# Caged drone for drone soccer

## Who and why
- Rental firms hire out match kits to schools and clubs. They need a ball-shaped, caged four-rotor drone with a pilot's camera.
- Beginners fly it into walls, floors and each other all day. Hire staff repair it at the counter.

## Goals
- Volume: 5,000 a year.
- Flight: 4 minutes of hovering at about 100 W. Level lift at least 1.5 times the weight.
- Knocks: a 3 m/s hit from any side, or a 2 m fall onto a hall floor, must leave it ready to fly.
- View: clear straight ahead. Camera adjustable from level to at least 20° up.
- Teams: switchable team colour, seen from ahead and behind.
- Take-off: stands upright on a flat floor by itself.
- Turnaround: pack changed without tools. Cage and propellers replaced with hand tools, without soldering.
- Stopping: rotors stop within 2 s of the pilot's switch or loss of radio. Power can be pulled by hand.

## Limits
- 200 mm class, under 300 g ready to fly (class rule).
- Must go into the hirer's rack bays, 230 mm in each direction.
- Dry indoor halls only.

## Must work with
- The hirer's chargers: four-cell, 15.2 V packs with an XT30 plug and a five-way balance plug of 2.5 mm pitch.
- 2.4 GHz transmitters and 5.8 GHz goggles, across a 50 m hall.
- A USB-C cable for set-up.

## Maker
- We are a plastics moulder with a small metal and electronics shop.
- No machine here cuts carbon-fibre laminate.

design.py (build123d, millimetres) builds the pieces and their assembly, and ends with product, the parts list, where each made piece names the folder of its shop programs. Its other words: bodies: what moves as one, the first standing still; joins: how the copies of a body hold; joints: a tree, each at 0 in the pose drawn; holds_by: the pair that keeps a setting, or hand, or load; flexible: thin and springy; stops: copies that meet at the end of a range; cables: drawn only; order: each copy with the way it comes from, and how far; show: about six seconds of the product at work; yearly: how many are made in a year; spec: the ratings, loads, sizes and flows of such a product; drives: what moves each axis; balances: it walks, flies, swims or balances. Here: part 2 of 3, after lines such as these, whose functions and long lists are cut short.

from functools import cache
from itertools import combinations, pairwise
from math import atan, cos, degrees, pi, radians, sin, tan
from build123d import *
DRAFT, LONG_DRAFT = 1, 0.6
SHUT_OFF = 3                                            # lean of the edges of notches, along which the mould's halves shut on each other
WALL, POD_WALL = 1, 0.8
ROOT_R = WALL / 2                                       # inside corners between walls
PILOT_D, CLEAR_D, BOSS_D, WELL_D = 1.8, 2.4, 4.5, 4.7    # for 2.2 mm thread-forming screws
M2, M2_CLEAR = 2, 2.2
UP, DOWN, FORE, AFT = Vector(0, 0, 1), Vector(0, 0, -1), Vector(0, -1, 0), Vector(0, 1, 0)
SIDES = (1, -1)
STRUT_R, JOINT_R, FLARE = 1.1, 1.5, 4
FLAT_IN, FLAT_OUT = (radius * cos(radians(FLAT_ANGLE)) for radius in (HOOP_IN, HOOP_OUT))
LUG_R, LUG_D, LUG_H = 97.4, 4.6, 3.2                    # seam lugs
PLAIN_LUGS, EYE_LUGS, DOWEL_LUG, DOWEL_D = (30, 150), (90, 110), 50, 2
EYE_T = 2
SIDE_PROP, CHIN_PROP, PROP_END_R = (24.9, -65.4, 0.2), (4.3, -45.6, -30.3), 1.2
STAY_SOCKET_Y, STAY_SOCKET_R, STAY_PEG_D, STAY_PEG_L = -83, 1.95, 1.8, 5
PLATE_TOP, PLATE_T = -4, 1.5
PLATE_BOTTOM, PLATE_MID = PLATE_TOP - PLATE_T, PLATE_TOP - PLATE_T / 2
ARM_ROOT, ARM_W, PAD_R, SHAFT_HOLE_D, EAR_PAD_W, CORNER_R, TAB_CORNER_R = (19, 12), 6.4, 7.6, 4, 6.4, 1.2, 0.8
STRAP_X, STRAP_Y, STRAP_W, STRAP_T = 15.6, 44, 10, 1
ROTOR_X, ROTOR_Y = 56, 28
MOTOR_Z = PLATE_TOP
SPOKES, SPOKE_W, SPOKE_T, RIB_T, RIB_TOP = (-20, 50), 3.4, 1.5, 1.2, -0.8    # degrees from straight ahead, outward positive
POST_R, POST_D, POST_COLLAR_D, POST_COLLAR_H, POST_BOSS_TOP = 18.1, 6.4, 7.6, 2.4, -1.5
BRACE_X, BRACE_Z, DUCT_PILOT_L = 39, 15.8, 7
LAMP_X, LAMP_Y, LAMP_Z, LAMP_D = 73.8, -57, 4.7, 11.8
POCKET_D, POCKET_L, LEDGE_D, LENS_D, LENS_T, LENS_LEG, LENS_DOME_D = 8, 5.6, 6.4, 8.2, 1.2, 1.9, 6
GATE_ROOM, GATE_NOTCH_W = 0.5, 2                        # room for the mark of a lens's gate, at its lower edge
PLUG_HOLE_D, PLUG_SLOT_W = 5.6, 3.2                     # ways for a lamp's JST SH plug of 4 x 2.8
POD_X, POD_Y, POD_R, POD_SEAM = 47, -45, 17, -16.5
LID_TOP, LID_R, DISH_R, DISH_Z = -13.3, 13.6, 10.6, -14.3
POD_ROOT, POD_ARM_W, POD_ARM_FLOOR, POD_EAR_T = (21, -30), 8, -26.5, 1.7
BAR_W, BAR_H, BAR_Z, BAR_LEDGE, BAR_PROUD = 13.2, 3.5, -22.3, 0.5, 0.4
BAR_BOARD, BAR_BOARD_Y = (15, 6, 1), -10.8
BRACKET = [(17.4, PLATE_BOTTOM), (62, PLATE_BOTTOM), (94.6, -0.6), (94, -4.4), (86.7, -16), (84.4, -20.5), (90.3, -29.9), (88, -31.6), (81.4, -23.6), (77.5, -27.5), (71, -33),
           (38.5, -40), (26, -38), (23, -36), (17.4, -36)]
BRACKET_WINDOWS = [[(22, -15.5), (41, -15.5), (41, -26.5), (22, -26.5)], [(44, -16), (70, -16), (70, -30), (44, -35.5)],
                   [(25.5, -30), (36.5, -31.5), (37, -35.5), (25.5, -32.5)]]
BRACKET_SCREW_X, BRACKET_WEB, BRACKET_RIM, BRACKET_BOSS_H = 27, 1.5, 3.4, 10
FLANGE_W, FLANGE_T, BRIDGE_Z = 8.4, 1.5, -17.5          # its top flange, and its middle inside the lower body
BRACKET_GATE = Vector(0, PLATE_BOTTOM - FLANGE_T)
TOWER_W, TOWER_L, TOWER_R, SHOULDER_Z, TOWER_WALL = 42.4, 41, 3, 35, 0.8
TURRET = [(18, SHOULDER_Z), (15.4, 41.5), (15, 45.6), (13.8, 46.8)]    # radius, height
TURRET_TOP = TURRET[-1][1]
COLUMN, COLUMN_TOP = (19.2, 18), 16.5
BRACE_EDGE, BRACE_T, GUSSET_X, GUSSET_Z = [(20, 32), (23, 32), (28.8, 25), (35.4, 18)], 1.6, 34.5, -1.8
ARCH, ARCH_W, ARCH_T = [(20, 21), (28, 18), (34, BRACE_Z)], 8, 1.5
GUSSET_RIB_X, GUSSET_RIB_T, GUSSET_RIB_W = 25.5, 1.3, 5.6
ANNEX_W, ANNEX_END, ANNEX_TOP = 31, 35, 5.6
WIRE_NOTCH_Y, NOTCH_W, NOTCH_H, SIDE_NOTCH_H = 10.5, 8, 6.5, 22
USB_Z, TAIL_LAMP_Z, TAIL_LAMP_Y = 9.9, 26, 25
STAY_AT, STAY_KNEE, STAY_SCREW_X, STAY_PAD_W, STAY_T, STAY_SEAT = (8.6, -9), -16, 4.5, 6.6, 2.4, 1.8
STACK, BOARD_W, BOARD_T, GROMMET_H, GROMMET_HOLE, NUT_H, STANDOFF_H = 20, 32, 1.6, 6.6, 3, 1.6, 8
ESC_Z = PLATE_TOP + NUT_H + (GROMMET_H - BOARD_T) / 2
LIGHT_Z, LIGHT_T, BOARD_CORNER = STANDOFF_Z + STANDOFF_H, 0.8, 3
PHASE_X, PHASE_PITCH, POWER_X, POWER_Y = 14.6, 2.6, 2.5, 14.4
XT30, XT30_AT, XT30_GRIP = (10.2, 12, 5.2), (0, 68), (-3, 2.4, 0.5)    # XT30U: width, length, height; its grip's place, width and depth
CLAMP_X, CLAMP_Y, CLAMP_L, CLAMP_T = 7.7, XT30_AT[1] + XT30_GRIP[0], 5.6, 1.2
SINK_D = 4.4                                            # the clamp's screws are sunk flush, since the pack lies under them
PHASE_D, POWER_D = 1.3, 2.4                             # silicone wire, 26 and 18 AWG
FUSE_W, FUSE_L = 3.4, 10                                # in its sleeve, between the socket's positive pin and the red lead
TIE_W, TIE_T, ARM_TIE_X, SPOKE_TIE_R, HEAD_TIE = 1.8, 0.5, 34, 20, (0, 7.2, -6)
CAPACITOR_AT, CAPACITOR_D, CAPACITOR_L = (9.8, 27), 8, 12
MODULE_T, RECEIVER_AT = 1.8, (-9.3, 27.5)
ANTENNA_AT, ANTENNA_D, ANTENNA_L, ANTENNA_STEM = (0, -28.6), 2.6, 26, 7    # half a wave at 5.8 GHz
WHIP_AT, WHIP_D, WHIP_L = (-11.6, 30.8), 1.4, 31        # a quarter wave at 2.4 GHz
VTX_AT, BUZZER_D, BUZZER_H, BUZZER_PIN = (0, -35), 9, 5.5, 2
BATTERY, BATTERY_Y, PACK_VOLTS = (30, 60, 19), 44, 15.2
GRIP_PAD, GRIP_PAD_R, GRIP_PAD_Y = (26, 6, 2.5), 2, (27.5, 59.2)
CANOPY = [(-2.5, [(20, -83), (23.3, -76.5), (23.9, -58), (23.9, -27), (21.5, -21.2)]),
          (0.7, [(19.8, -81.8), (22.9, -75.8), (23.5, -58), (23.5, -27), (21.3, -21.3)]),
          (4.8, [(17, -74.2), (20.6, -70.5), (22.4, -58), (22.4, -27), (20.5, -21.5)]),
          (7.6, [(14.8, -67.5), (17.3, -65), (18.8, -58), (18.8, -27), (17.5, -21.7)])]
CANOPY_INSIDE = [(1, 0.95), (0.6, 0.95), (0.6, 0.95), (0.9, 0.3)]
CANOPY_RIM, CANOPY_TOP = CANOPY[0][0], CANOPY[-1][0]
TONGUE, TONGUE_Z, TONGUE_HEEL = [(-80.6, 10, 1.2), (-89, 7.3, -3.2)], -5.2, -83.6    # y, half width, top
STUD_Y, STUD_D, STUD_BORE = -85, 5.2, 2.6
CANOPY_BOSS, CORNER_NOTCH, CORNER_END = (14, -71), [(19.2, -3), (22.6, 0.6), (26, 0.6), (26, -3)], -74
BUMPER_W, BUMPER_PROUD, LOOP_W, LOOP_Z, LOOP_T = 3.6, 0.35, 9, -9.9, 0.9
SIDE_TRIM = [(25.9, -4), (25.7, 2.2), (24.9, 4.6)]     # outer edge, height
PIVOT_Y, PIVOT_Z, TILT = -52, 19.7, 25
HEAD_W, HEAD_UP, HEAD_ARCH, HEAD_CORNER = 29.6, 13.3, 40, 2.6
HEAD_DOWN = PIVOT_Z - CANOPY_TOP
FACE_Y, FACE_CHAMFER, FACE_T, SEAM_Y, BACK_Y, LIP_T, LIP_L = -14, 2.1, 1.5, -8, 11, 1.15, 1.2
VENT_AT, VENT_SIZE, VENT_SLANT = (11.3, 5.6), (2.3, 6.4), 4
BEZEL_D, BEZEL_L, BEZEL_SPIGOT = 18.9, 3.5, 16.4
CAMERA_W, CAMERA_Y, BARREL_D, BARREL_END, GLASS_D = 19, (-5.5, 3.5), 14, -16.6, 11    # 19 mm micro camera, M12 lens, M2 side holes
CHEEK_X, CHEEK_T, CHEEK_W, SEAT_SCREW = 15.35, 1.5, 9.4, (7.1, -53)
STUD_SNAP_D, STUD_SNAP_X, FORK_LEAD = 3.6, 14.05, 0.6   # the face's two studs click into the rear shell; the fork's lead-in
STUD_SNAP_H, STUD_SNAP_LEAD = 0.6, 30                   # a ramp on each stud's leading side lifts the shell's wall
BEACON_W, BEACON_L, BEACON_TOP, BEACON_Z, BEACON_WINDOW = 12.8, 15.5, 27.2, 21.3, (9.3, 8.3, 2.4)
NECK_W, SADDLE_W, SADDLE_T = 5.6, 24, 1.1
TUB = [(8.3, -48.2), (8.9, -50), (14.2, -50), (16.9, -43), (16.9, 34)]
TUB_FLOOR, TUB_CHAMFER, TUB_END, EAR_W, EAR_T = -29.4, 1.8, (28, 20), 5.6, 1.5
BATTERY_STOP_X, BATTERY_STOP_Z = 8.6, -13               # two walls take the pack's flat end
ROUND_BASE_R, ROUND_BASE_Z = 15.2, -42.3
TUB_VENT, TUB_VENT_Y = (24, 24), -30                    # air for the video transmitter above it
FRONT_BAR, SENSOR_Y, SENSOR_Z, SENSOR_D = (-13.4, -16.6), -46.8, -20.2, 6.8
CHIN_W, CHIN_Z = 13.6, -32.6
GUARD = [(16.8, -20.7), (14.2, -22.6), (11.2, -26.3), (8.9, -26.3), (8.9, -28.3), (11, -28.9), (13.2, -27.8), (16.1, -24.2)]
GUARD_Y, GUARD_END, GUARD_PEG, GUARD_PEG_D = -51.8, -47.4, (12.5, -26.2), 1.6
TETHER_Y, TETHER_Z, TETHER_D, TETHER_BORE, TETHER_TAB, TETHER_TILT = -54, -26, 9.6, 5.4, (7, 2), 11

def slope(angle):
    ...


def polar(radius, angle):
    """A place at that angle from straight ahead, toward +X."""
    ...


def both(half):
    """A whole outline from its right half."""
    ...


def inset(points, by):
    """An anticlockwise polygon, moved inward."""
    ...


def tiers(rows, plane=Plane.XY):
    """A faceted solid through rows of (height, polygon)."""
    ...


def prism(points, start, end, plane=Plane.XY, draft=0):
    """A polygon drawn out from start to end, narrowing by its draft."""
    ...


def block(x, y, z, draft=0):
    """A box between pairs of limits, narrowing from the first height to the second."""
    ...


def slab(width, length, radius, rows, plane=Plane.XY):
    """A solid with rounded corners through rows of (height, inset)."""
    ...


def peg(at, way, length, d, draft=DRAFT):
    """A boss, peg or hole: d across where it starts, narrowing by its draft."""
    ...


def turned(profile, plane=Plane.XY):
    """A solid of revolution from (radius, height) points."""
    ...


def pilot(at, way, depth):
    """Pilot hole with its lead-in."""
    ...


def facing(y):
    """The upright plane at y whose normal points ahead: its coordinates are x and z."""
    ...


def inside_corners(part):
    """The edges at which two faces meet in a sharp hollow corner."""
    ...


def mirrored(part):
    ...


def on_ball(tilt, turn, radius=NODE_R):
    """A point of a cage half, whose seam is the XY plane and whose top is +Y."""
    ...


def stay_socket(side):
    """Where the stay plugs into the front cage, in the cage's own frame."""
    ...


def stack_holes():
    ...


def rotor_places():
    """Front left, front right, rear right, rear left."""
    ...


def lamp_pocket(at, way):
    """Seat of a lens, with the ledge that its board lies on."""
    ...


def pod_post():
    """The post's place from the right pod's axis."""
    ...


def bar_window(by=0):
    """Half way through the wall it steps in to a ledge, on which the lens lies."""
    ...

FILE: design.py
def make_pod_lid():
    """The same on both sides, turned half round; one of its fingers keeps the lamp board down."""
    spigot = POD_R - POD_WALL - 0.1
    with BuildPart() as lid:
        add(turned([(0, DISH_Z), (DISH_R - 0.4, DISH_Z), (DISH_R, LID_TOP), (LID_R, LID_TOP), (POD_R - 0.03, POD_SEAM + 0.7), (POD_R, POD_SEAM), (spigot, POD_SEAM), (spigot - 0.03, POD_SEAM - 1),
                    (spigot - 0.35, POD_SEAM - 1.4), (spigot - POD_WALL, POD_SEAM - 1.4), (spigot - POD_WALL - 0.05, POD_SEAM + 0.7), (LID_R - 0.4, LID_TOP - POD_WALL), (DISH_R + 0.65, LID_TOP - POD_WALL), (DISH_R + 0.2, DISH_Z - POD_WALL), (0, DISH_Z - POD_WALL)]))
        for side in SIDES:
            add(block((-2, 2), (side * (BAR_BOARD_Y + 0.1), side * (BAR_BOARD_Y - 1.1)), (LID_TOP - 0.8, BAR_Z + BAR_BOARD[1] / 2 + 0.1), DRAFT))
        add(peg((pod_post().length, 0, DISH_Z), DOWN, 2, CLEAR_D + 0.2, 0), mode=Mode.SUBTRACT)
    return lid.part


def make_bar_lens():
    with BuildPart() as lens:
        add(bar_window(0.1))
        add(turned([(POD_R - 1.2, POD_SEAM), (POD_R + BAR_PROUD, POD_SEAM), (POD_R + BAR_PROUD, -28), (POD_R - 1.2, -28)]).rotate(Axis.Z, 90), mode=Mode.INTERSECT)
        add(block((-20, 20), (0, 20), (-30, -10)), mode=Mode.SUBTRACT)
    return lens.part


def make_post():
    """Tapped M2 right through; z = 0 on the pod's lid."""
    length = PLATE_TOP - DISH_Z
    with BuildPart() as post:
        with BuildSketch(Plane.XZ):
            Polygon((M2 / 2, 0), (POST_D / 2 - 0.3, 0), (POST_D / 2, 0.3), (POST_D / 2, length - POST_COLLAR_H - 0.6), (POST_COLLAR_D / 2, length - POST_COLLAR_H), (POST_COLLAR_D / 2, length - 0.3),
                    (POST_COLLAR_D / 2 - 0.3, length), (M2 / 2, length), align=None)
        revolve()
    return post.part


def bracket_boss(side=1):
    return peg((side * BRACKET_SCREW_X, PLATE_BOTTOM, 0), FORE, BRACKET_BOSS_H, BOSS_D, 0)


def bracket_pocket():
    """The room over one face of the web, between rim, flange and boss; its floor is rounded into all three."""
    with BuildPart() as pocket:
        add(prism(inset((BRACKET[:6] + BRACKET[9:])[::-1], 1.2), BRACKET_WEB / 2, BRACKET_RIM, draft=-2 * DRAFT))
        add([prism([(x, y - FLANGE_T) for x, y in BRACKET[:3]] + BRACKET[2::-1], 0, BRACKET_RIM), bracket_boss()], mode=Mode.SUBTRACT)
        fillet(pocket.faces().sort_by(Axis.Z)[0].edges(), ROOT_R)
    return pocket.part


def bracket_wing():
    """The right end of the bracket, with its two eyes."""
    eyes, pocket = [on_ball(90, turn, LUG_R) for turn in EYE_LUGS], bracket_pocket()
    with BuildPart() as wing:
        with BuildSketch():
            Polygon(*reversed(BRACKET), align=None)
        extrude(amount=BRACKET_RIM / 2, both=True)
        add([pocket, pocket.mirror(Plane.XY)], mode=Mode.SUBTRACT)
        with BuildSketch() as windows:
            for points in BRACKET_WINDOWS:
                Polygon(*reversed(points), align=None)
            fillet(windows.vertices(), 1.1)
        extrude(amount=2, both=True, mode=Mode.SUBTRACT)
        for eye in eyes:
            add([peg(eye + UP * (side * EYE_T / 2), UP * side, 2, LUG_D + 1.4, 0) for side in SIDES], mode=Mode.SUBTRACT)
            with BuildSketch():
                SlotCenterPoint(eye * (1 - 2 / LUG_R), eye, LUG_D + 0.2)
            extrude(amount=EYE_T / 2, both=True)
            add(peg(eye + DOWN * 2, UP, 4, M2_CLEAR, 0), mode=Mode.SUBTRACT)
    return wing.part


def bracket_pilots():
    return [pilot((side * BRACKET_SCREW_X, PLATE_BOTTOM, 0), FORE, BRACKET_BOSS_H - 1.2) for side in SIDES]


def make_cage_bracket():
    """Lies in its XY plane. One beam from side to side: the plate is screwed onto it, and its four eyes are clamped in the cage's seam."""
    wing, (root, top), knee, tip = bracket_wing(), BRACKET[0], Vector(BRACKET[1]), Vector(BRACKET[2])
    edge = [tuple(p)[:2] for p in (knee, knee + (tip - knee) * 0.8)]
    band = both([(x, y - FLANGE_T) for x, y in edge] + edge[::-1])
    with BuildPart() as flange:
        add([prism(band, -BRACKET_RIM / 2, BRACKET_RIM / 2), *(prism(band, side * BRACKET_RIM / 2, side * FLANGE_W / 2, draft=DRAFT) for side in SIDES)])
        add(prism(both([(BRACKET_SCREW_X + 3, -FLANGE_W / 2), (edge[1][0] - 1, -BRACKET_RIM / 2), (edge[1][0] - 1, BRACKET_RIM / 2), (BRACKET_SCREW_X + 3, FLANGE_W / 2)]), 0, 20, facing(0)), mode=Mode.INTERSECT)
    with BuildPart() as bracket:
        with BuildSketch():
            with Locations((0, (top + BRIDGE_Z) / 2)):
                Rectangle(2 * root, top - BRIDGE_Z)
                RectangleRounded(2 * root - 1, top - BRIDGE_Z - 2 * FLANGE_T - 0.2, 2, mode=Mode.SUBTRACT)
        extrude(amount=BRACKET_RIM / 2, both=True)
        add([wing, wing.mirror(Plane.YZ), flange.part])
        add([peg(BRACKET_GATE, UP * side, FLANGE_W / 2 + 0.1, 2.6) for side in SIDES])    # takes the sprue
        add([bracket_boss(side) for side in SIDES])
        add(bracket_pilots(), mode=Mode.SUBTRACT)
    return bracket.part


@cache
def tower_form(wall=0):
    """Box, turret and annex, that far inside their skin."""
    foot, lean = PLATE_TOP - (wall > 0), (SHOULDER_Z - PLATE_TOP) * slope(DRAFT)
    with BuildPart() as form:
        add(slab(TOWER_W, TOWER_L, TOWER_R, [(foot, wall), (SHOULDER_Z - 0.8 - wall / 2, lean + wall), (SHOULDER_Z - wall, lean + 0.8 + wall / 2)]))
        (r0, z0), (r1, z1), (r2, z2), (r3, z3) = TURRET
        add(turned([(0, z0 - 2), (r0 - wall + 0.5, z0 - 2), (r1 - wall, z1), (r2 - wall, z2 - wall / 2), (r3 - wall / 2, z3 - wall), (0, z3 - wall)]).rotate(Axis.Z, 45))
        add(slab(ANNEX_W, 2 * (ANNEX_END - 20), 2.5, [(foot, wall), (ANNEX_TOP - wall, wall + 0.2)], Plane((0, 20, 0))))
    return form.part


def tower_notches():
    """Ways for cooling air and the wires of the four arms, a way for those of the nose, and one for the power leads."""
    z, half = (PLATE_TOP - 1, PLATE_TOP + SIDE_NOTCH_H), NOTCH_W / 2
    return [*(block((a * 18.5, a * 23), (b * WIRE_NOTCH_Y - half, b * WIRE_NOTCH_Y + half), z, SHUT_OFF) for a in SIDES for b in SIDES),
            block((-8, 8), (-22, -18), (PLATE_TOP - 1, PLATE_TOP + NOTCH_H), 3),
            block((-POWER_X - 1.9, POWER_X + 1.9), (ANNEX_END - 3, ANNEX_END + 2), (PLATE_TOP - 1, PLATE_TOP + XT30[2]), 3)]


def under_arch():
    """What lies under the right brace's arch and foot."""
    sides = block((0, BRACE_X + 5), (-ARCH_W / 2 - 1.8, ARCH_W / 2 + 1.8), (PLATE_TOP - 2, SHOULDER_Z), SHUT_OFF)
    return prism([*ARCH, (BRACE_X + 6, BRACE_Z), (BRACE_X + 6, PLATE_TOP - 1), (ARCH[0][0], PLATE_TOP - 1)], -ARCH_W, ARCH_W, facing(0)) & sides


@cache
def tower_brace():
    """A buttress with an arched flange and a foot on the duct; under the arch a ribbed gusset that thins downward."""
    with BuildPart() as buttress:
        add(prism([*BRACE_EDGE, (BRACE_EDGE[-1][0], BRACE_Z), *reversed(ARCH)], -2, 2, facing(0)))
        add(block((10, 45), (-BRACE_T / 2, BRACE_T / 2), (BRACE_Z, SHOULDER_Z), DRAFT), mode=Mode.INTERSECT)
    with BuildPart() as gusset:
        add(block((19, GUSSET_X), (-BRACE_T / 2, BRACE_T / 2), (ARCH[0][1], GUSSET_Z), LONG_DRAFT))
        add(block((19, TOWER_W / 2 + 0.5), (-ARCH_W, ARCH_W), (ARCH[0][1], PLATE_TOP), LONG_DRAFT))
        add(block((GUSSET_RIB_X - GUSSET_RIB_T / 2, GUSSET_RIB_X + GUSSET_RIB_T / 2), (-GUSSET_RIB_W / 2, GUSSET_RIB_W / 2), (ARCH[0][1], GUSSET_Z), LONG_DRAFT))
        add(under_arch(), mode=Mode.INTERSECT)
    with BuildPart() as brace:
        add(prism([*ARCH, (BRACE_X, BRACE_Z), (BRACE_X, BRACE_Z + ARCH_T), *((x + 0.4, z + ARCH_T) for x, z in reversed(ARCH[1:])), (ARCH[0][0], ARCH[0][1] + ARCH_T)], -ARCH_W / 2, ARCH_W / 2, facing(0)))
        add(prism([(19, -5), (32, -5), (BRACE_X - 1, -2.8), (BRACE_X - 1, 2.8), (32, 5), (19, 5)], 10, 30), mode=Mode.INTERSECT)
        add([peg((BRACE_X, 0, BRACE_Z), UP, ARCH_T, 5.8, 0), buttress.part, gusset.part])
        add(peg((BRACE_X, 0, BRACE_Z), UP, 2, CLEAR_D, 0), mode=Mode.SUBTRACT)
    return brace.part


def tower_vents():
    return [slab(5, 1.6, 0.7, [(SHOULDER_Z - 2, 0), (SHOULDER_Z + 1, 0)], Plane((a * 16, b * 15, 0), x_dir=(a, -b, 0), z_dir=UP)) for a in SIDES for b in SIDES]


def column_feet():
    return [Vector(a * COLUMN[0], b * COLUMN[1], PLATE_TOP) for a in SIDES for b in SIDES]


def column_pilots():
    return [pilot(at, UP, 7.5) for at in column_feet()]


def tower_openings():
    """In the back: the tail lamp's pocket with the hole for its lead, and the way for a USB-C plug's body."""
    tail = Vector(0, TAIL_LAMP_Y, TAIL_LAMP_Z)
    return [lamp_pocket(tail, FORE), peg(tail + FORE * 4, FORE, 4, LEDGE_D + 0.04), slab(12.4, 6.6, 2.4, [(-23, 0), (-17.5, 0)], facing(0).shift_origin((0, 0, USB_Z)))]


def stay_pilots():
    return [pilot((side * STAY_SCREW_X, STAY_AT[1], TURRET_TOP), DOWN, 6) for side in SIDES]


def make_tower():
    """The boards' cover, with a brace to each duct. It goes on last, over the leads, whose notches are open below."""
    tail, columns = Vector(0, TAIL_LAMP_Y, TAIL_LAMP_Z), column_feet()
    ceiling, height = TURRET_TOP - TOWER_WALL, COLUMN_TOP - PLATE_TOP
    with BuildPart() as tower:
        add(tower_form())
        add([tower_brace(), tower_brace().mirror(Plane.YZ)])
        add(turned([(0, 0), (LAMP_D / 2 - 1, 0), (LAMP_D / 2 - 0.5, 0.5), (LAMP_D / 2 - 0.4, 6), (0, 6)], Plane(tail, z_dir=FORE)))
        add([turned([(0, 0), (2.6, 0), (2.3, height - 1), (1.4, height), (0, height)], Plane(at)) for at in columns])
        add(tower_form(TOWER_WALL), mode=Mode.SUBTRACT)
        # Inside, each column runs on up to the roof as a fillet in the corner.
        add([peg(at, UP, SHOULDER_Z - PLATE_TOP, BOSS_D, -LONG_DRAFT) & tower_form(TOWER_WALL / 2) for at in columns])
        add([peg((side * STAY_SCREW_X, STAY_AT[1], ceiling), DOWN, 4.5, BOSS_D) for side in SIDES])
        add([*tower_notches(), *tower_vents(), *tower_openings(), *column_pilots(), *stay_pilots(), peg((*WHIP_AT, ANNEX_TOP), DOWN, 2, WHIP_D + 1.2, 0)], mode=Mode.SUBTRACT)
    return tower.part


def clamp_pilots():
    return [pilot((side * CLAMP_X, 0, 0), UP, XT30[2] + 0.4) for side in SIDES]


def make_socket_clamp():
    """A saddle over the power socket; its rib lies in the socket's grip and takes the push and pull of the plug."""
    (width, _, height), (_, grip, depth) = XT30, XT30_GRIP
    with BuildPart() as clamp:
        add(block((-width / 2 - CLAMP_T, width / 2 + CLAMP_T), (-CLAMP_L / 2, CLAMP_L / 2), (0, height + CLAMP_T), DRAFT))
        add([peg((side * CLAMP_X, 0, 0), UP, height + CLAMP_T, BOSS_D + 0.2) for side in SIDES])
        add(block((-width / 2 - 0.2, width / 2 + 0.2), (-CLAMP_L, CLAMP_L), (0, height), DRAFT), mode=Mode.SUBTRACT)
        add(block((-width / 2 + 0.5, width / 2 - 0.5), (0.05 - grip / 2, grip / 2 - 0.05), (height, height - depth + 0.05), 3))
        add(clamp_pilots(), mode=Mode.SUBTRACT)
    return clamp.part


def stay_line(side):
    """Peg's shoulder, knee and pad of one rod of the stay."""
    socket, level = stay_socket(side), TURRET_TOP + STAY_T / 2
    return Vector(socket.X, STAY_SOCKET_Y, socket.Y), Vector(side * STAY_AT[0], STAY_KNEE, level), Vector(side * STAY_AT[0], STAY_AT[1], level)


def make_stay():
    """Two rods from the turret to the top of the cage's front opening; their pegs stand deeper in its sockets than the cage springs in a blow."""
    with BuildPart() as stay:
        with BuildSketch(Plane((0, STAY_AT[1], TURRET_TOP))):
            SlotCenterToCenter(2 * STAY_AT[0], STAY_PAD_W)
            with GridLocations(2 * STAY_SCREW_X, 1, 2, 1):
                Circle(CLEAR_D / 2, mode=Mode.SUBTRACT)
        extrude(amount=STAY_T)
        add([peg((side * STAY_SCREW_X, STAY_AT[1], TURRET_TOP + STAY_SEAT), UP, 1, WELL_D, 0) for side in SIDES], mode=Mode.SUBTRACT)
        for side in SIDES:
            shoulder, knee, pad = stay_line(side)
            start, tip = shoulder + AFT * 2, STAY_PEG_D / 2
            add([turned([(0, -STAY_PEG_L), (tip - 0.3, -STAY_PEG_L), (tip, 0.4 - STAY_PEG_L), (tip, 0), (JOINT_R, 0), (1.25, 3), (0, 3)], Plane(shoulder, x_dir=UP, z_dir=AFT)),
                 peg(start, knee - start, (knee - start).length, 2 * STRUT_R, 0), Solid.make_sphere(STRUT_R + 0.1, Plane(knee)), peg(knee, AFT, (pad - knee).length - 1.5, 2 * STRUT_R - 0.1, 0)])
    return stay.part


def canopy_form(part=0):
    """The canopy's skin; with part = 1 the room inside it."""
    return tiers([(z - down * part, [(x, min(y, half[-1][1] - WALL * part)) for x, y in inset(both(half), within * part)]) for (z, half), (down, within) in zip(CANOPY, CANOPY_INSIDE)])


def tongue_form(wall=0):
    (y0, w0, z0), (y1, w1, z1) = TONGUE
    rows = [(y0 + wall, w0, z0 + wall * 0.52), (y1 + wall, w1 + wall * 0.32, z1 + wall * 0.52)]
    return tiers([(-y, [(-w + wall, TONGUE_Z - wall), (w - wall, TONGUE_Z - wall), (w - wall - 0.3, z - 1.15 * wall), (-w + wall + 0.3, z - 1.15 * wall)]) for y, w, z in rows], facing(0))


def corner_notch(side, by=0):
    return prism(inset([(side * x, z) for x, z in CORNER_NOTCH][::-side], by), -CORNER_END + by, 90, facing(0))


def canopy_notches():
    return [*(corner_notch(side) for side in SIDES), block((-8, 8), (-24, -20), (CANOPY_RIM - 1, PLATE_TOP + NOTCH_H), 3)]


def make_canopy():
    bosses = [Vector(side * x, y, PLATE_TOP) for side in SIDES for x, y in (CANOPY_BOSS, POD_ROOT)]
    with BuildPart() as posts:
        add([peg(at, UP, 12, BOSS_D - 0.2, -DRAFT) for at in bosses])
        add(canopy_form(0.5).fuse(block((-30, 30), (-90, -20), (PLATE_TOP, CANOPY_RIM))), mode=Mode.INTERSECT)
    with BuildPart() as room:
        add(canopy_form(1))
        roof, back = room.faces().sort_by(Axis.Z)[-1], room.edges().filter_by_position(Axis.Y, CANOPY[-1][1][-1][1] - 1.3 * WALL, 0)
        fillet([*roof.edges(), *(edge for edge in back if edge.bounding_box().size.Z > WALL)], ROOT_R)
    with BuildPart() as tongue_room:
        add(tongue_form(WALL))
        fillet([edge for edge in tongue_room.edges() if edge.center().Z > TONGUE_Z - WALL / 2 and edge.center().Y < TONGUE[0][0]], ROOT_R)
    with BuildPart() as canopy:
        add(tongue_form())
        add(block((-12, 12), (TONGUE_HEEL, -70), (TONGUE_Z - 1, CANOPY_RIM)), mode=Mode.SUBTRACT)
        add(canopy_form())
        add([room.part, tongue_room.part], mode=Mode.SUBTRACT)
        add(posts.part)
        with BuildSketch(Plane((0, PIVOT_Y, 4))):
            RectangleRounded(2 * (CHEEK_X + CHEEK_T) + 0.9, CHEEK_W + 0.6, 0.6)
            with Locations((0, 6)):
                RectangleRounded(9, 8, 2)
            with Locations((0, SEAM_Y + 1.5)):    # clears the gate marks under the head
                RectangleRounded(3.6, 6, 1)
            with Locations((ANTENNA_AT[0], ANTENNA_AT[1] - PIVOT_Y)):    # steadies the antenna
                Circle(ANTENNA_D / 2 + 0.3)
        extrude(amount=5, mode=Mode.SUBTRACT)
        add([*canopy_notches(), peg((0, STUD_Y, TONGUE_Z), UP, 8, STUD_D + 0.2, 0), *(pilot(at, UP, 7.4) for at in bosses)], mode=Mode.SUBTRACT)
    return canopy.part


def loop_outline(by=0):
    with BuildSketch() as loop:
        with Locations((0, LOOP_Z + LOOP_W / 2)):
            Circle(LOOP_W / 2 - by)
            Trapezoid(LOOP_W - 2 * by, PLATE_TOP - LOOP_Z - LOOP_W / 2, 90 + 2 * DRAFT, align=(Align.CENTER, Align.MIN))
        split(bisect_by=Plane.XZ.offset(-PLATE_TOP))
    return loop.sketch


def make_bumper():
    """A soft strip under the canopy's rim, with corner pads, two buffers for the cage's props, the nose stud and its loop."""
    rim, front = both(CANOPY[0][1]), SIDE_PROP[1] + PROP_END_R
    with BuildPart() as corners:
        add(prism(inset(rim, -BUMPER_PROUD), PLATE_TOP, 1, draft=2 * DRAFT))
        add([corner_notch(side, 0.12) for side in SIDES], mode=Mode.INTERSECT)
    with BuildPart() as stud:
        add(turned([(STUD_BORE / 2, 0), (STUD_D / 2, 0), (STUD_D / 2 - 0.08, 5), (STUD_BORE / 2 + 0.08, 5)], Plane((0, STUD_Y, PLATE_TOP))))
        add(tongue_form(0.1), mode=Mode.INTERSECT)
    with BuildPart() as bumper:
        add(prism(inset(rim, -BUMPER_PROUD), PLATE_TOP, CANOPY_RIM, draft=2 * DRAFT))
        add([prism(inset(rim, BUMPER_W), PLATE_TOP - 1, 0), block((-30, 30), (-26, -15), (PLATE_TOP - 1, 0))], mode=Mode.SUBTRACT)
        add([peg((side * POD_ROOT[0], POD_ROOT[1], PLATE_TOP), UP, CANOPY_RIM - PLATE_TOP, BOSS_D + 2.4) for side in SIDES])
        add([peg((side * POD_ROOT[0], POD_ROOT[1], PLATE_TOP), UP, 2, BOSS_D, 0) for side in SIDES], mode=Mode.SUBTRACT)
        for side in SIDES:
            add(tiers([(z, [(side * (23.95 + (z > PLATE_TOP) * 0.1), front), (side * x, front), (side * (x - 0.1), front + 5), (side * (23.95 + (z > PLATE_TOP) * 0.1), front + 8 - 0.3 * (z - PLATE_TOP))]) for x, z in SIDE_TRIM]))
        add([corners.part, stud.part, block((-LOOP_W / 2 - 0.2, LOOP_W / 2 + 0.2), (STUD_Y - LOOP_T, TONGUE_HEEL + 1), (PLATE_TOP, PLATE_TOP + 0.9))])
        extrude(facing(STUD_Y + LOOP_T / 2) * (loop_outline() - loop_outline(LOOP_T)), LOOP_T + 0.2)
    return bumper.part


def seat_feet():
    return [(side * SEAT_SCREW[0], SEAT_SCREW[1] - PIVOT_Y, PLATE_TOP) for side in SIDES]


def seat_pilots():
    return [pilot(at, UP, 8) for at in seat_feet()]


def make_camera_seat():
    """A fork on the plate; the origin lies under the tilt axis."""
    top = PIVOT_Z + 3.7
    with BuildPart() as cheek:
        with BuildSketch(Plane.YZ):
            Polygon((-CHEEK_W / 2, PLATE_TOP), (CHEEK_W / 2, PLATE_TOP), (3.7, PIVOT_Z), (-3.7, PIVOT_Z), align=None)
            with Locations((0, PIVOT_Z)):
                Circle(3.7)
                Circle(M2_CLEAR / 2, mode=Mode.SUBTRACT)
        extrude(amount=20)
        lean = (PIVOT_Z - PLATE_TOP) * slope(LONG_DRAFT)
        add(block((CHEEK_X - lean, CHEEK_X + CHEEK_T + lean), (-10, 10), (PLATE_TOP, top + 1), LONG_DRAFT), mode=Mode.INTERSECT)
        add(prism([(CHEEK_X - 1, top - 4), (CHEEK_X + FORK_LEAD, top), (CHEEK_X - 1, top)], -5, 5, facing(0)), mode=Mode.SUBTRACT)
    with BuildPart() as seat:
        add(block((-CHEEK_X - 0.5, CHEEK_X + 0.5), (-CHEEK_W / 2 + 0.2, CHEEK_W / 2 - 0.2), (PLATE_TOP, PLATE_TOP + 1.6)))
        add([cheek.part, cheek.part.mirror(Plane.YZ), *(peg(at, UP, 7.4, BOSS_D + 0.2) for at in seat_feet())])
        add(seat_pilots(), mode=Mode.SUBTRACT)
    return seat.part


def head_form(rows):
    """The head's arched section through rows of (y, inset)."""
    wires = []
    for y, by in rows:
        with BuildSketch() as section:
            with Locations((0, by - HEAD_DOWN)):
                Rectangle(HEAD_W - 2 * by, 40, align=(Align.CENTER, Align.MIN))
            with Locations((0, HEAD_UP - HEAD_ARCH)):
                Circle(HEAD_ARCH - by, mode=Mode.INTERSECT)
            fillet(section.vertices(), max(HEAD_CORNER - by, 0.5))
        wires.append(section.face().outer_wire().moved(facing(y).location))
    return Solid.make_loft(wires, True)


def face_room(part=1):
    wall = (WALL + LIP_T + 0.1) * part
    return head_form([(SEAM_Y + LIP_L + 0.5, wall - 0.06), (FACE_Y + FACE_T * part, wall + 0.06 + 1.2 * (1 - part))])

def make_head_face():
    """The front shell. Two tongues reach back to the tilt screws, between the camera and the rear shell; they key the camera, and their studs click into the shell."""
    vents = [Plane((side * VENT_AT[0], 0, VENT_AT[1]), x_dir=Vector(1, 0, 0).rotate(Axis.Y, -side * VENT_SLANT), z_dir=FORE) for side in SIDES]
    root = FACE_Y + FACE_T - 0.2
    ramp = Plane((STUD_SNAP_X - STUD_SNAP_H, STUD_SNAP_D / 2, 0), z_dir=Vector(-1, 0, 0).rotate(Axis.Z, STUD_SNAP_LEAD))
    with BuildPart() as tongue:
        with BuildSketch(Plane.YZ):
            Polygon((root, -2.3), (0, -2.15), (0, 2.15), (root, 2.3), align=None)
            Circle(2.15)
        extrude(amount=20)
        add(prism([(CAMERA_W / 2 - 0.06, -5), (HEAD_W / 2 - WALL - 0.06, -5), (HEAD_W / 2 - WALL - 0.06, 5), (CAMERA_W / 2 - 0.06, 5)], -root, -3, facing(0), LONG_DRAFT), mode=Mode.INTERSECT)
        add(peg((STUD_SNAP_X - STUD_SNAP_H, 0, 0), (1, 0, 0), STUD_SNAP_H, STUD_SNAP_D + 0.1, 25).split(ramp))
        add(peg((0, 0, 0), (1, 0, 0), 20, M2_CLEAR, 0), mode=Mode.SUBTRACT)
    with BuildPart() as face:
        add(head_form([(FACE_Y, FACE_CHAMFER), (FACE_Y + FACE_CHAMFER, 0.08), (SEAM_Y, 0)]))
        add(head_form([(SEAM_Y, WALL + 0.08), (SEAM_Y + LIP_L, WALL + 0.16)]))
        add(face_room(), mode=Mode.SUBTRACT)
        add([tongue.part, tongue.part.mirror(Plane.YZ)])
        add([peg((0, FACE_Y, 0), AFT, FACE_T, BEZEL_SPIGOT + 0.2, 0), *(slab(*VENT_SIZE, 0.9, [(-FACE_Y + 1, 0), (-FACE_Y - FACE_T - 0.1, 0)], plane) for plane in vents)], mode=Mode.SUBTRACT)
        for side in SIDES:
            flute = Plane((side * VENT_AT[0], 0, -6.5), x_dir=(1, 0, 0), z_dir=FORE)
            add(slab(VENT_SIZE[0] + 0.6, 14, 1.2, [(-FACE_Y + 0.2, 0), (-FACE_Y - 0.5, 0.6)], flute), mode=Mode.SUBTRACT)
    return face.part


def shell_form(wall=0):
    """The rear shell, that far inside its skin. Its bevel meets the canopy at full tilt."""
    lean, bevel = (BACK_Y - SEAM_Y) * slope(DRAFT), DOWN.rotate(Axis.X, TILT)
    form = head_form([(SEAM_Y - (wall > 0), wall), (BACK_Y - 1.2 - wall / 2, wall + lean), (BACK_Y - wall, wall / 2 + lean + 1.2)])
    return form.split(Plane(bevel * (HEAD_DOWN - wall), z_dir=-bevel))


def neck_notch():
    """Under the beacon's saddle its outer edges lean more than its sides, which guide the neck."""
    half, mouth, end = NECK_W / 2 + 0.25, SEAM_Y - 1, SEAM_Y + BEACON_L + 0.05
    rebate = prism(both([(half + (end - mouth) * (slope(SHUT_OFF) - slope(LONG_DRAFT)), mouth), (half - 0.1, end)]), HEAD_UP - WALL / 2, 15)
    return prism(both([(half, 11), (half, 15)]), -mouth, -end, facing(0), LONG_DRAFT).fuse(rebate)


def lead_window():
    return slab(7, 3.2, 1.2, [(0, 0), (-BACK_Y - 1, -0.12)], facing(0).shift_origin((0, 0, -9.1)))


def make_head_shell():
    with BuildPart() as shell:
        add(shell_form())
        add([peg((side * (HEAD_W / 2 - 1), 0, 0), (side, 0, 0), CHEEK_X - HEAD_W / 2 + 1, 7.4, 3) for side in SIDES])
        add([shell_form(WALL), neck_notch(), lead_window(), peg((-20, 0, 0), (1, 0, 0), 40, STUD_SNAP_D, 0)], mode=Mode.SUBTRACT)
    return shell.part


def make_bezel():
    """Its shoulder lies at z = 0, and its mouth looks up."""
    bore = BARREL_D / 2 + 0.1
    with BuildPart() as bezel:
        with BuildSketch(Plane.XZ):
            Polygon((bore + 0.05, -FACE_T), (BEZEL_SPIGOT / 2 - 0.25, -FACE_T), (BEZEL_SPIGOT / 2, 0.3 - FACE_T), (BEZEL_SPIGOT / 2, 0), (BEZEL_D / 2, 0), (BEZEL_D / 2 - 0.06, BEZEL_L - 0.5),
                    (BEZEL_D / 2 - 0.5, BEZEL_L), (bore + 0.3, BEZEL_L), (bore - 0.02, BEZEL_L - 0.6), align=None)
        revolve()
    return bezel.part


def beacon_duct(end=5):
    """The way of the lead and its plug down through the neck."""
    return slab(PLUG_SLOT_W, 9.4, 0.8, [(BEACON_Z - 2, 0), (end, (end - BEACON_Z + 2) * slope(LONG_DRAFT))], Plane((0, SEAM_Y + BEACON_L - WALL - 5, 0)))


def beacon_pocket():
    """The lens's window with a notch for its gate, the board's seat and the room behind it."""
    lens, sill, rows = Vector(0, SEAM_Y, BEACON_Z), BEACON_Z - BEACON_WINDOW[1] / 2, [(-SEAM_Y + 1, 0), (-SEAM_Y - LENS_T, 0)]
    return [lamp_pocket(lens, AFT), slab(*BEACON_WINDOW, rows, facing(0).shift_origin((0, 0, BEACON_Z))), slab(GATE_NOTCH_W, 2 * GATE_ROOM, 0.3, rows, facing(0).shift_origin((0, 0, sill))),
            peg(lens + AFT * (POCKET_L - 0.1), AFT, BEACON_L - POCKET_L - WALL, LEDGE_D - 0.1)]


def make_beacon():
    """The top lamp's housing. Its neck slides into the rear shell, between its saddle and a foot, and the face shuts it in."""
    back, taper, foot, heel = SEAM_Y + BEACON_L, BEACON_L * slope(DRAFT), HEAD_UP - WALL - 0.55, SEAM_Y + LIP_L + 0.1
    saddle = head_form([(SEAM_Y, -SADDLE_T), (back, taper - SADDLE_T)]) & prism(both([(SADDLE_W / 2, 9), (SADDLE_W / 2, 16)]), -SEAM_Y, -back, facing(0), DRAFT)
    with BuildPart() as beacon:
        add(slab(BEACON_W, 2 * (BEACON_TOP - HEAD_UP), 3.4, [(-SEAM_Y, 0.5), (-SEAM_Y - 0.5, 0), (-back, taper)], facing(0).shift_origin((0, 0, HEAD_UP))))
        add(block((-10, 10), (-20, 20), (-5, HEAD_UP - 0.8)), mode=Mode.SUBTRACT)
        add(saddle)
        add(head_form([(SEAM_Y - 1, -0.04), (back + 1, taper)]), mode=Mode.SUBTRACT)
        add([prism(both([(NECK_W / 2, foot - 0.4), (NECK_W / 2, HEAD_UP + 0.5)]), -back, -SEAM_Y, facing(0), LONG_DRAFT),
             prism(both([(NECK_W / 2 + 1.4, foot - 1.2), (NECK_W / 2 + 1.4, foot)]), -back, -heel, facing(0), LONG_DRAFT)])
        add([block((-4, 4), (SEAM_Y - 1, heel), (5, HEAD_UP - WALL)), *beacon_pocket(), beacon_duct()], mode=Mode.SUBTRACT)
        # Two pockets in the back keep the walls even
        add([slab(2.3, 3.2, 0.8, [(-back - 1, 0), (-SEAM_Y - 4, 0.15)], facing(0).shift_origin((side * 3.95, 0, 15.8))) for side in SIDES], mode=Mode.SUBTRACT)
    return beacon.part


@cache
def tub_form(wall=0):
    """The battery tub and its round base, that far inside their skin."""
    outline, lean, top = both(TUB), (PLATE_BOTTOM - TUB_FLOOR) * slope(0.8), PLATE_BOTTOM + (wall > 0)
    bottom = both([(TUB[0][0], TUB[0][1] + lean + 0.5), (TUB[1][0] + 0.3, TUB[1][1] + lean + 0.6), (TUB[2][0] - TUB_CHAMFER, TUB[2][1] + lean + 0.6), *((x - lean - TUB_CHAMFER, y) for x, y in TUB[3:])])
    with BuildPart() as form:
        add(tiers([(top, inset(outline, wall)), (TUB_FLOOR + TUB_CHAMFER + wall / 2, inset(outline, lean + wall)), (TUB_FLOOR + wall, inset(bottom, wall * 0.6))]))
        add(turned([(0, TUB_FLOOR + 2.4), (ROUND_BASE_R + 0.2 - wall, TUB_FLOOR + 2.4), (ROUND_BASE_R - 0.2 - wall, ROUND_BASE_Z + 1.6 + wall / 2), (ROUND_BASE_R - 0.7 - wall * 0.8, ROUND_BASE_Z + 0.5 + wall * 0.8),
                    (ROUND_BASE_R - 1.8 - wall / 2, ROUND_BASE_Z + wall), (0, ROUND_BASE_Z + wall)]).rotate(Axis.Z, 90))
    return form.part


def tub_notches():
    """Where the bracket passes through the sides."""
    return [block((side * 13, side * 20), (-width / 2 - 0.95, width / 2 + 0.95), (PLATE_BOTTOM + 1, low - 0.3), SHUT_OFF)
            for side in SIDES for width, low in ((BRACKET_RIM, BRIDGE_Z), (FLANGE_W - 1, PLATE_BOTTOM - FLANGE_T))]


def tub_end():
    """What is cut off behind, on a slant."""
    return prism([(TUB_END[0], PLATE_BOTTOM + 1), (TUB_END[1], TUB_FLOOR - 1), (60, TUB_FLOOR - 1), (60, PLATE_BOTTOM + 1)], -20, 20, Plane.YZ)


def tub_ear_holes():
    return [peg((side * SEAT_SCREW[0], SEAT_SCREW[1], PLATE_BOTTOM + 1), DOWN, EAR_T + 1, CLEAR_D, 0) for side in SIDES]


def tub_room():
    """The inside, with the battery's two stop walls left standing, and all its corners rounded."""
    stop = BATTERY_Y - BATTERY[1] / 2 - 0.8
    with BuildPart() as room:
        add(tub_form(WALL))
        below = room.edges().filter_by_position(Axis.Z, ROUND_BASE_Z, PLATE_BOTTOM).filter_by_position(Axis.Y, TUB[1][1], TUB_END[0])
        fillet([edge for edge in below if edge.center().Y < TUB[3][1] + 1 or abs(edge.center().X) > BATTERY_STOP_X and edge.geom_type == GeomType.LINE], ROOT_R)
        add([block((side * BATTERY_STOP_X, side * TUB[3][0]), (stop - 0.6, stop + 0.6), (BATTERY_STOP_Z, TUB_FLOOR), -LONG_DRAFT) for side in SIDES], mode=Mode.SUBTRACT)
        at_stops, crests = room.edges().filter_by_position(Axis.Y, stop - WALL, stop + WALL), set(inside_corners(room.part))
        fillet([edge for edge in at_stops if edge not in crests and abs(edge.center().X) > BATTERY_STOP_X and edge.bounding_box().size.Y < ROOT_R], ROOT_R)
    return room.part


def make_lower_body():
    """Open behind for the battery; the sensor looks out in front, and the buzzer sits in the round base. Its front ear hangs on the camera seat's screws."""
    front, floor = TUB[0][1], ROUND_BASE_Z + WALL
    with BuildPart() as tub:
        add(tub_form())
        fillet(inside_corners(tub.part).filter_by_position(Axis.Z, ROUND_BASE_Z, TUB_FLOOR + WALL), ROOT_R)
        add(prism([(-CHIN_W / 2, front + 0.3), (CHIN_W / 2, front + 0.3), (CHIN_W / 2, front + 5), (-CHIN_W / 2, front + 5)], TUB_FLOOR + 0.8, CHIN_Z, draft=2 * DRAFT))
        fillet(inside_corners(tub.part).filter_by_position(Axis.Z, ROUND_BASE_Z, TUB_FLOOR + 0.1), ROOT_R)
        add(slab(2 * TUB[0][0] - 4 * ROOT_R, FRONT_BAR[0] - FRONT_BAR[1], 0.6, [(-front - 0.6, 0), (-front + 0.8, 0.05), (-front + 1.3, 0.6)], facing(0).shift_origin((0, 0, sum(FRONT_BAR) / 2))))
        with BuildSketch(Plane.XY.offset(PLATE_BOTTOM)):
            with GridLocations(2 * COLUMN[0] - 3, 2 * COLUMN[1], 2, 2):
                SlotCenterToCenter(3, EAR_W)
            with GridLocations(2 * COLUMN[0], 2 * COLUMN[1], 2, 2):
                Circle(CLEAR_D / 2, mode=Mode.SUBTRACT)
        extrude(amount=-EAR_T)
        add(slab(2 * SEAT_SCREW[0] + EAR_W - 1, 2 * (front + 0.6 - SEAT_SCREW[1] + EAR_W / 2), EAR_W / 2 - 0.5, [(PLATE_BOTTOM, 0), (PLATE_BOTTOM - EAR_T, 0)], Plane((0, front + 0.6, 0))))
        fillet([edge for edge in inside_corners(tub.part) if edge.center().Y < front + 1 and edge.center().Z > TUB_FLOOR + TUB_CHAMFER], ROOT_R)
        add([tub_room(), *tub_ear_holes()], mode=Mode.SUBTRACT)
        add(turned([(BUZZER_D / 2 + 0.15, floor), (BUZZER_D / 2 + 1.3, floor), (BUZZER_D / 2 + 1.25, floor + 3), (BUZZER_D / 2 + 0.5, floor + 3), (BUZZER_D / 2 + 0.19, floor + 2.6)]))
        fillet(inside_corners(tub.part).filter_by_position(Axis.Z, ROUND_BASE_Z, floor + 1).sort_by(SortBy.RADIUS)[1:], ROOT_R)
        add([tub_end(), peg((0, 0, ROUND_BASE_Z), UP, 2, 3, 0), *front_holes(), *tub_notches()], mode=Mode.SUBTRACT)
        fillet(inside_corners(tub.part).filter_by(GeomType.CIRCLE).filter_by_position(Axis.Y, CHIN_PROP[1], CHIN_PROP[1] + 2 * PROP_END_R), ROOT_R)
        add(slab(*TUB_VENT, 3, [(TUB_FLOOR - 1, 0), (TUB_FLOOR + 2, 0)], Plane((0, TUB_VENT_Y, 0))), mode=Mode.SUBTRACT)
    return tub.part


def front_holes():
    """For the sensor, the tether eye's tab, the guards' pegs and the cage's two chin props."""
    (width, height), (x, y, z) = TETHER_TAB, CHIN_PROP
    return [peg((0, -52, SENSOR_Z), AFT, 5.6, SENSOR_D + 0.1, 0), block((-width / 2 - 0.1, width / 2 + 0.1), (-52, -46.4), (TETHER_Z - height / 2 - 0.1, TETHER_Z + height / 2 + 0.1)),
            *(peg((side * GUARD_PEG[0], -52, GUARD_PEG[1]), AFT, 3.8, GUARD_PEG_D + 0.2, 0) for side in SIDES),
            *(peg((side * x, y + PROP_END_R, z), FORE, 5, 2 * PROP_END_R + 0.2, -2 * DRAFT) for side in SIDES)]


@cache
def make_right_guard():
    with BuildPart() as guard:
        add(tiers([(-GUARD_Y, inset(GUARD, 0.55)), (-GUARD_Y - 0.9, inset(GUARD, 0.07)), (-GUARD_END, GUARD)], facing(0)))
        add(tub_form().fuse(block((0, TUB[2][0] - 0.3), (TUB[1][1] + 0.2, -40), (-32, -15))), mode=Mode.SUBTRACT)
        add(peg((GUARD_PEG[0], GUARD_Y + 1, GUARD_PEG[1]), AFT, 2.3, GUARD_PEG_D, 0))
    return guard.part


def make_left_guard():
    return mirrored(make_right_guard())


def make_tether_eye():
    """A ring to hang it by; the origin lies where its tab enters the lower body."""
    (width, height), reach = TETHER_TAB, TUB[0][1] - TETHER_Y
    with BuildPart() as eye:
        tilted = Plane(Pos(0, -2, 0) * Rot(TETHER_TILT, 0, 0) * Pos(0, 2 - reach, 0))
        with BuildSketch(tilted):
            Circle(TETHER_D / 2)
            Circle(TETHER_BORE / 2, mode=Mode.SUBTRACT)
        extrude(amount=height / 2 + 0.1, both=True)
        fillet(eye.edges().filter_by(GeomType.CIRCLE), 0.7)
        add(block((-width / 2, width / 2), (-2.6, 1.4), (-height / 2, height / 2)))
    return eye.part


def make_grip_pad():
    with BuildPart() as pad:
        with BuildSketch():
            RectangleRounded(*GRIP_PAD[:2], GRIP_PAD_R)
        extrude(amount=GRIP_PAD[2])
    return pad.part


def stack_board(thickness, hole):
    with BuildPart() as board:
        with BuildSketch():
            RectangleRounded(BOARD_W, BOARD_W, BOARD_CORNER)
            with Locations(*stack_holes()):
                Circle(hole / 2, mode=Mode.SUBTRACT)
        extrude(amount=thickness)
    return board.part


def make_flight_board():
    return stack_board(BOARD_T, GROMMET_HOLE)


def make_light_board():
    return stack_board(LIGHT_T, M2_CLEAR)


def phase_pad(at, k):
    """Pad k (-1, 0, 1) of the speed controller for the motor at that place."""
    return Vector(PHASE_X * at.X / ROTOR_X, (WIRE_NOTCH_Y - 1 + k * PHASE_PITCH) * at.Y / ROTOR_Y, ESC_Z + BOARD_T)


def make_speed_controller():
    """Four channels of six transistors, three pads a motor, two battery pads, and underneath the ribbon's socket."""
    with BuildPart() as esc:
        add(stack_board(BOARD_T, GROMMET_HOLE))
        with BuildSketch(Plane.XY.offset(BOARD_T)):
            with GridLocations(3.8, 3.8, 6, 3):
                Rectangle(3.2, 3.2)
            with Locations((0, 8)), GridLocations(3.8, 3.8, 3, 1):
                Rectangle(3.2, 3.2)
            with Locations((0, -8)), GridLocations(3.8, 3.8, 3, 1):
                Rectangle(3.2, 3.2)
        extrude(amount=0.9)
        with BuildSketch(Plane.XY.offset(BOARD_T)):
            with Locations(*(tuple(phase_pad(at, k))[:2] for at in rotor_places() for k in (-1, 0, 1))):
                Rectangle(2.4, 1.9)
            with Locations((POWER_X, POWER_Y), (-POWER_X, POWER_Y)):
                Rectangle(3.8, 2.8)
        extrude(amount=0.15)
        add(block((-5, 5), (-15.6, -11.4), (-2.9, 0)))
        with BuildSketch():
            with GridLocations(9, 9, 2, 2):
                Rectangle(4, 4)
        extrude(amount=-0.9)
    return esc.part


def make_grommet():
    flange = (GROMMET_H - BOARD_T) / 2
    with BuildPart() as grommet:
        add(turned([(M2 / 2, 0), (2, 0), (2.1, flange), (GROMMET_HOLE / 2, flange), (GROMMET_HOLE / 2, flange + BOARD_T), (2.1, flange + BOARD_T), (1.7, GROMMET_H), (M2 / 2, GROMMET_H)]))
    return grommet.part


def make_standoff():
    with BuildPart() as standoff:
        with BuildSketch():
            RegularPolygon(1.75, 6, major_radius=False)
            Circle(M2 / 2, mode=Mode.SUBTRACT)
        extrude(amount=STANDOFF_H)
    return standoff.part


def make_camera():
    with BuildPart() as camera:
        add(slab(CAMERA_W, CAMERA_W, 2, [(-CAMERA_Y[0], 0), (-CAMERA_Y[1], 0)], facing(0)))
        add(turned([(0, 0), (7.5, 0), (7.5, 3), (6, 3), (6, 5.5), (BARREL_D / 2, 5.5), (BARREL_D / 2, CAMERA_Y[0] - BARREL_END), (GLASS_D / 2 + 0.8, CAMERA_Y[0] - BARREL_END),
                    (GLASS_D / 2, CAMERA_Y[0] - BARREL_END - 0.5), (GLASS_D / 2, CAMERA_Y[0] - BARREL_END - 1.4), (0, CAMERA_Y[0] - BARREL_END - 1.4)], facing(CAMERA_Y[0])))
        add(block((-3, 3), (CAMERA_Y[1], CAMERA_Y[1] + 2.8), (1, 5)))
        add([peg((side * CAMERA_W / 2, 0, 0), (-side, 0, 0), 4, M2, 0) for side in SIDES], mode=Mode.SUBTRACT)
    return camera.part


def make_camera_glass():
    with BuildPart() as glass:
        with BuildSketch(Plane.XZ):
            with BuildLine():
                Polyline((0, 1.7), (0, 0), (GLASS_D / 2, 0), (GLASS_D / 2, 0.6))
                TangentArc((0, 1.7), (GLASS_D / 2, 0.6), tangent=(1, 0))
            make_face()
        revolve()
    return glass.part


def module(width, length, can):
    """A small bought board on its foam tape, with a screening can."""
    with BuildPart() as unit:
        add(block((-width / 2, width / 2), (-length / 2, length / 2), (0, MODULE_T)))
        add(block((-can / 2, can / 2), (-length / 2 + 0.8, length / 2 - 3.6), (MODULE_T, 3.2)))
    return unit.part


def make_transmitter():
    return module(15, 16, 12)


def make_receiver():
    return module(10, 10, 7)


def make_antenna():
    """The transmitter's sleeve dipole on its stem of coaxial cable."""
    top = ANTENNA_STEM + ANTENNA_L
    with BuildPart() as antenna:
        add(turned([(0, 0), (0.7, 0), (0.7, ANTENNA_STEM - 1), (ANTENNA_D / 2, ANTENNA_STEM), (ANTENNA_D / 2, top - 0.5), (ANTENNA_D / 2 - 0.4, top), (0, top)]))
    return antenna.part


def make_whip():
    """The receiver's sleeved wire, with the plate for its ground plane."""
    with BuildPart() as whip:
        add(turned([(0, 0), (WHIP_D / 2, 0), (WHIP_D / 2, WHIP_L - 0.4), (WHIP_D / 2 - 0.3, WHIP_L), (0, WHIP_L)]))
    return whip.part


def make_sensor():
    with BuildPart() as sensor:
        add(turned([(0, 2.3), (1.6, 2.2), (2.4, 1.8), (SENSOR_D / 2 - 0.05, 1.8), (SENSOR_D / 2 - 0.05, 0), (0, 0)], facing(0)))
        add(block((-6, 6), (0, 3), (-4, 5)))
    return sensor.part


def make_buzzer():
    with BuildPart() as buzzer:
        add(peg((0, 0, 0), UP, BUZZER_H, BUZZER_D, 0))
        add(peg((0, 0, 0), UP, 1, 2, 0), mode=Mode.SUBTRACT)
        add([peg((side * BUZZER_PIN, 0, BUZZER_H), UP, 2, 0.6, 0) for side in SIDES])
    return buzzer.part


def make_capacitor():
    with BuildPart() as capacitor:
        add(turned([(0, 0), (3.6, 0), (4, 0.4), (4, 1.4), (3.6, 1.9), (CAPACITOR_D / 2, 2.4), (CAPACITOR_D / 2, CAPACITOR_L - 0.4), (3.6, CAPACITOR_L), (0, CAPACITOR_L)], Plane((0, -CAPACITOR_L / 2, 0), z_dir=AFT)))
    return capacitor.part


def keyed(width, height, y0, y1):
    """The XT30's polarised section: two corners are cut off on one side."""
    w, h = width / 2, height / 2
    return prism([(-w, -h), (w - 1.4, -h), (w, 1.4 - h), (w, h - 1.4), (w - 1.4, h), (-w, h)], -y0, -y1, facing(0))


def make_power_socket():
    (width, length, height), (at, grip, depth) = XT30, XT30_GRIP
    with BuildPart() as socket:
        add(keyed(width, height, -length / 2, length / 2))
        add(keyed(width - 1.4, height - 1.4, 0.5, length / 2), mode=Mode.SUBTRACT)
        add(block((-width, width), (at - grip / 2, at + grip / 2), (height / 2 - depth, height)), mode=Mode.SUBTRACT)
        add([peg((side * 2.5, -length / 2 - 2.5, 0), AFT, length + 1.5, 2, 0) for side in SIDES])
    return socket.part


def make_fuse():
    """It reaches ahead from the end of the socket's pin."""
    with BuildPart() as fuse:
        add(block((-FUSE_W / 2, FUSE_W / 2), (-FUSE_L, 0), (-FUSE_W / 2, FUSE_W / 2)))
    return fuse.part


def make_power_plug():
    width, length, height = XT30
    with BuildPart() as plug:
        add([keyed(width - 1.5, height - 1.5, 0.7, length / 2), keyed(width, height - 0.2, length / 2, length / 2 + 7)])
        add([peg((side * 2.5, 0, 0), AFT, length / 2, 2, 0) for side in SIDES], mode=Mode.SUBTRACT)
    return plug.part


def make_battery():
    width, length, height = BATTERY
    with BuildPart() as battery:
        Box(width, length, height)
        fillet(battery.edges(), 2.4)
        add(block((-13, 1.9), (length / 2 - 1, length / 2 + 4), (-7, -3)))    # balance plug, five ways at 2.5
    return battery.part


def make_strap():
    """Round the middle of the battery and the plate's tail."""
    low = PLATE_BOTTOM - GRIP_PAD[2] - BATTERY[2]
    with BuildPart() as strap:
        with BuildSketch(facing(STRAP_W / 2)):
            with Locations((0, (low + PLATE_TOP) / 2)):
                RectangleRounded(2 * STRAP_X + STRAP_T, PLATE_TOP - low + 2 * STRAP_T, 1.6)
                RectangleRounded(2 * STRAP_X - STRAP_T, PLATE_TOP - low, 0.6, mode=Mode.SUBTRACT)
        extrude(amount=STRAP_W)
        add(block((-12, 8), (-STRAP_W / 2, STRAP_W / 2), (low - 2 * STRAP_T, low - STRAP_T)))
    return strap.part


def tie(width, height):
    """A cable tie, drawn tight round a bundle that stands on z = 0 and runs along Y."""
    with BuildPart() as band:
        with BuildSketch(facing(TIE_W / 2)):
            with Locations((0, height / 2)):
                RectangleRounded(width + 2 * TIE_T, height + 2 * TIE_T, TIE_T)
                Rectangle(width, height, mode=Mode.SUBTRACT)
        extrude(amount=TIE_W)
        add(block((width / 2 + 0.1, width / 2 + 2.3), (-1.4, 1.4), (height / 2 - 1.2, height / 2 + 1.2)))
    return band.part


def make_arm_tie():
    return tie(ARM_W, PLATE_T + PHASE_D + 0.1)


def make_spoke_tie():
    return tie(SPOKE_W, RIB_TOP - PLATE_TOP)


def make_head_tie():
    return tie(3.6, 1.2)


def cap_screw(length):
    """ISO 4762 M2."""
    with BuildPart() as screw:
        add(turned([(0, -length), (0.75, -length), (M2 / 2, 0.25 - length), (M2 / 2, 0), (1.9, 0), (1.9, 1.8), (1.75, 2), (0, 2)]))
        with BuildSketch(Plane.XY.offset(2)):
            RegularPolygon(0.75, 6, major_radius=False)
        extrude(amount=-1.1, mode=Mode.SUBTRACT)
    return screw.part


def cross_screw(profile):
    with BuildPart() as screw:
        add(turned(profile))
        with BuildSketch(Plane.XY.offset(profile[-1][1])):
            Rectangle(2.2, 0.5)
            Rectangle(0.5, 2.2)
        extrude(amount=-1, mode=Mode.SUBTRACT)
    return screw.part


def tapping_screw(length):
    """Pan head, 2.2."""
    return cross_screw([(0, -length), (0.2, -length), (1.1, 1.76 - length), (1.1, 0), (2.1, 0), (2.1, 1.06), (1.4, 1.83), (0, 1.83)])


def sunk_screw(length):
    """Countersunk head, 2.2."""
    return cross_screw([(0, -length), (0.1, -length), (1.1, 2.6 - length), (1.1, 1.1 - SINK_D / 2), (SINK_D / 2, 0), (0, 0)])


def pan_screw(length):
    """ISO 7045 M2, threaded up to its head."""
    return cross_screw([(0, -length), (0.75, -length), (M2 / 2, 0.25 - length), (M2 / 2, 0), (2, 0), (2, 0.9), (1.3, 1.6), (0, 1.6)])


def nut(collar=0):
    """M2; with a collar, ISO 10511."""
    with BuildPart() as hexagon:
        with BuildSketch():
            RegularPolygon(2, 6, major_radius=False)
        extrude(amount=NUT_H)
        if collar:
            add(peg((0, 0, NUT_H), UP, collar, 3.8, 25))
        add(peg((0, 0, 0), UP, 3, M2, 0), mode=Mode.SUBTRACT)
    return hexagon.part


CENTRE = Pos(0, 0, FLAT_OUT)
UNDER, AHEAD, BEHIND = Rot(180, 0, 0), Rot(90, 0, 0), Rot(-90, 0, 0)    # +Z turned down, ahead and behind
BLADE_TURNS = (-15, 195, 165, 15)
ROTORS = ("front left rotor", "front right rotor", "rear right rotor", "rear left rotor")
SEAM_LUGS = [on_ball(90, side * turn, LUG_R) for side in SIDES for turn in PLAIN_LUGS + EYE_LUGS]
LAMPS = [Pos(-LAMP_X, LAMP_Y, LAMP_Z) * AHEAD, Pos(LAMP_X, LAMP_Y, LAMP_Z) * AHEAD, Pos(0, TAIL_LAMP_Y, TAIL_LAMP_Z) * BEHIND]
HEAD = Pos(0, PIVOT_Y, PIVOT_Z)
LEFT_RIGHT = (-1, 1)
ARM_WAY = Vector(ROTOR_X - ARM_ROOT[0], ROTOR_Y - ARM_ROOT[1]).normalized()
ARM_TIE = Vector(*ARM_ROOT) + ARM_WAY * ((ARM_TIE_X - ARM_ROOT[0]) / ARM_WAY.X)
SPOKE_TIE = Vector(ROTOR_X, -ROTOR_Y) + polar(SPOKE_TIE_R, SPOKES[1])
CORNERS = [(round(at.X / ROTOR_X), round(at.Y / ROTOR_Y)) for at in rotor_places()]


def along(at, way, z, a=1, b=1):
    """A place on the frame with its Y along that way; a and b take it to the other sides."""
    return Location(Plane((a * at.X, b * at.Y, z), x_dir=(b * way.Y, -a * way.X, 0), z_dir=UP))


if __name__ == "__main__":
    motors = [CENTRE * Pos(at.X, at.Y, MOTOR_Z) * Rot(0, 0, 180 * (at.X < 0)) for at in rotor_places()]
    bells = [CENTRE * Pos(at.X, at.Y, MOTOR_Z) * Rot(0, 0, turn) for at, turn in zip(rotor_places(), BLADE_TURNS)]
    pods = [CENTRE * Pos(side * POD_X, POD_Y) for side in LEFT_RIGHT]
    posts = [CENTRE * Pos(side * (POD_X + pod_post().X), POD_Y + pod_post().Y) for side in LEFT_RIGHT]
    head, beacon_lamp = CENTRE * HEAD, HEAD * Pos(0, SEAM_Y, BEACON_Z) * AHEAD
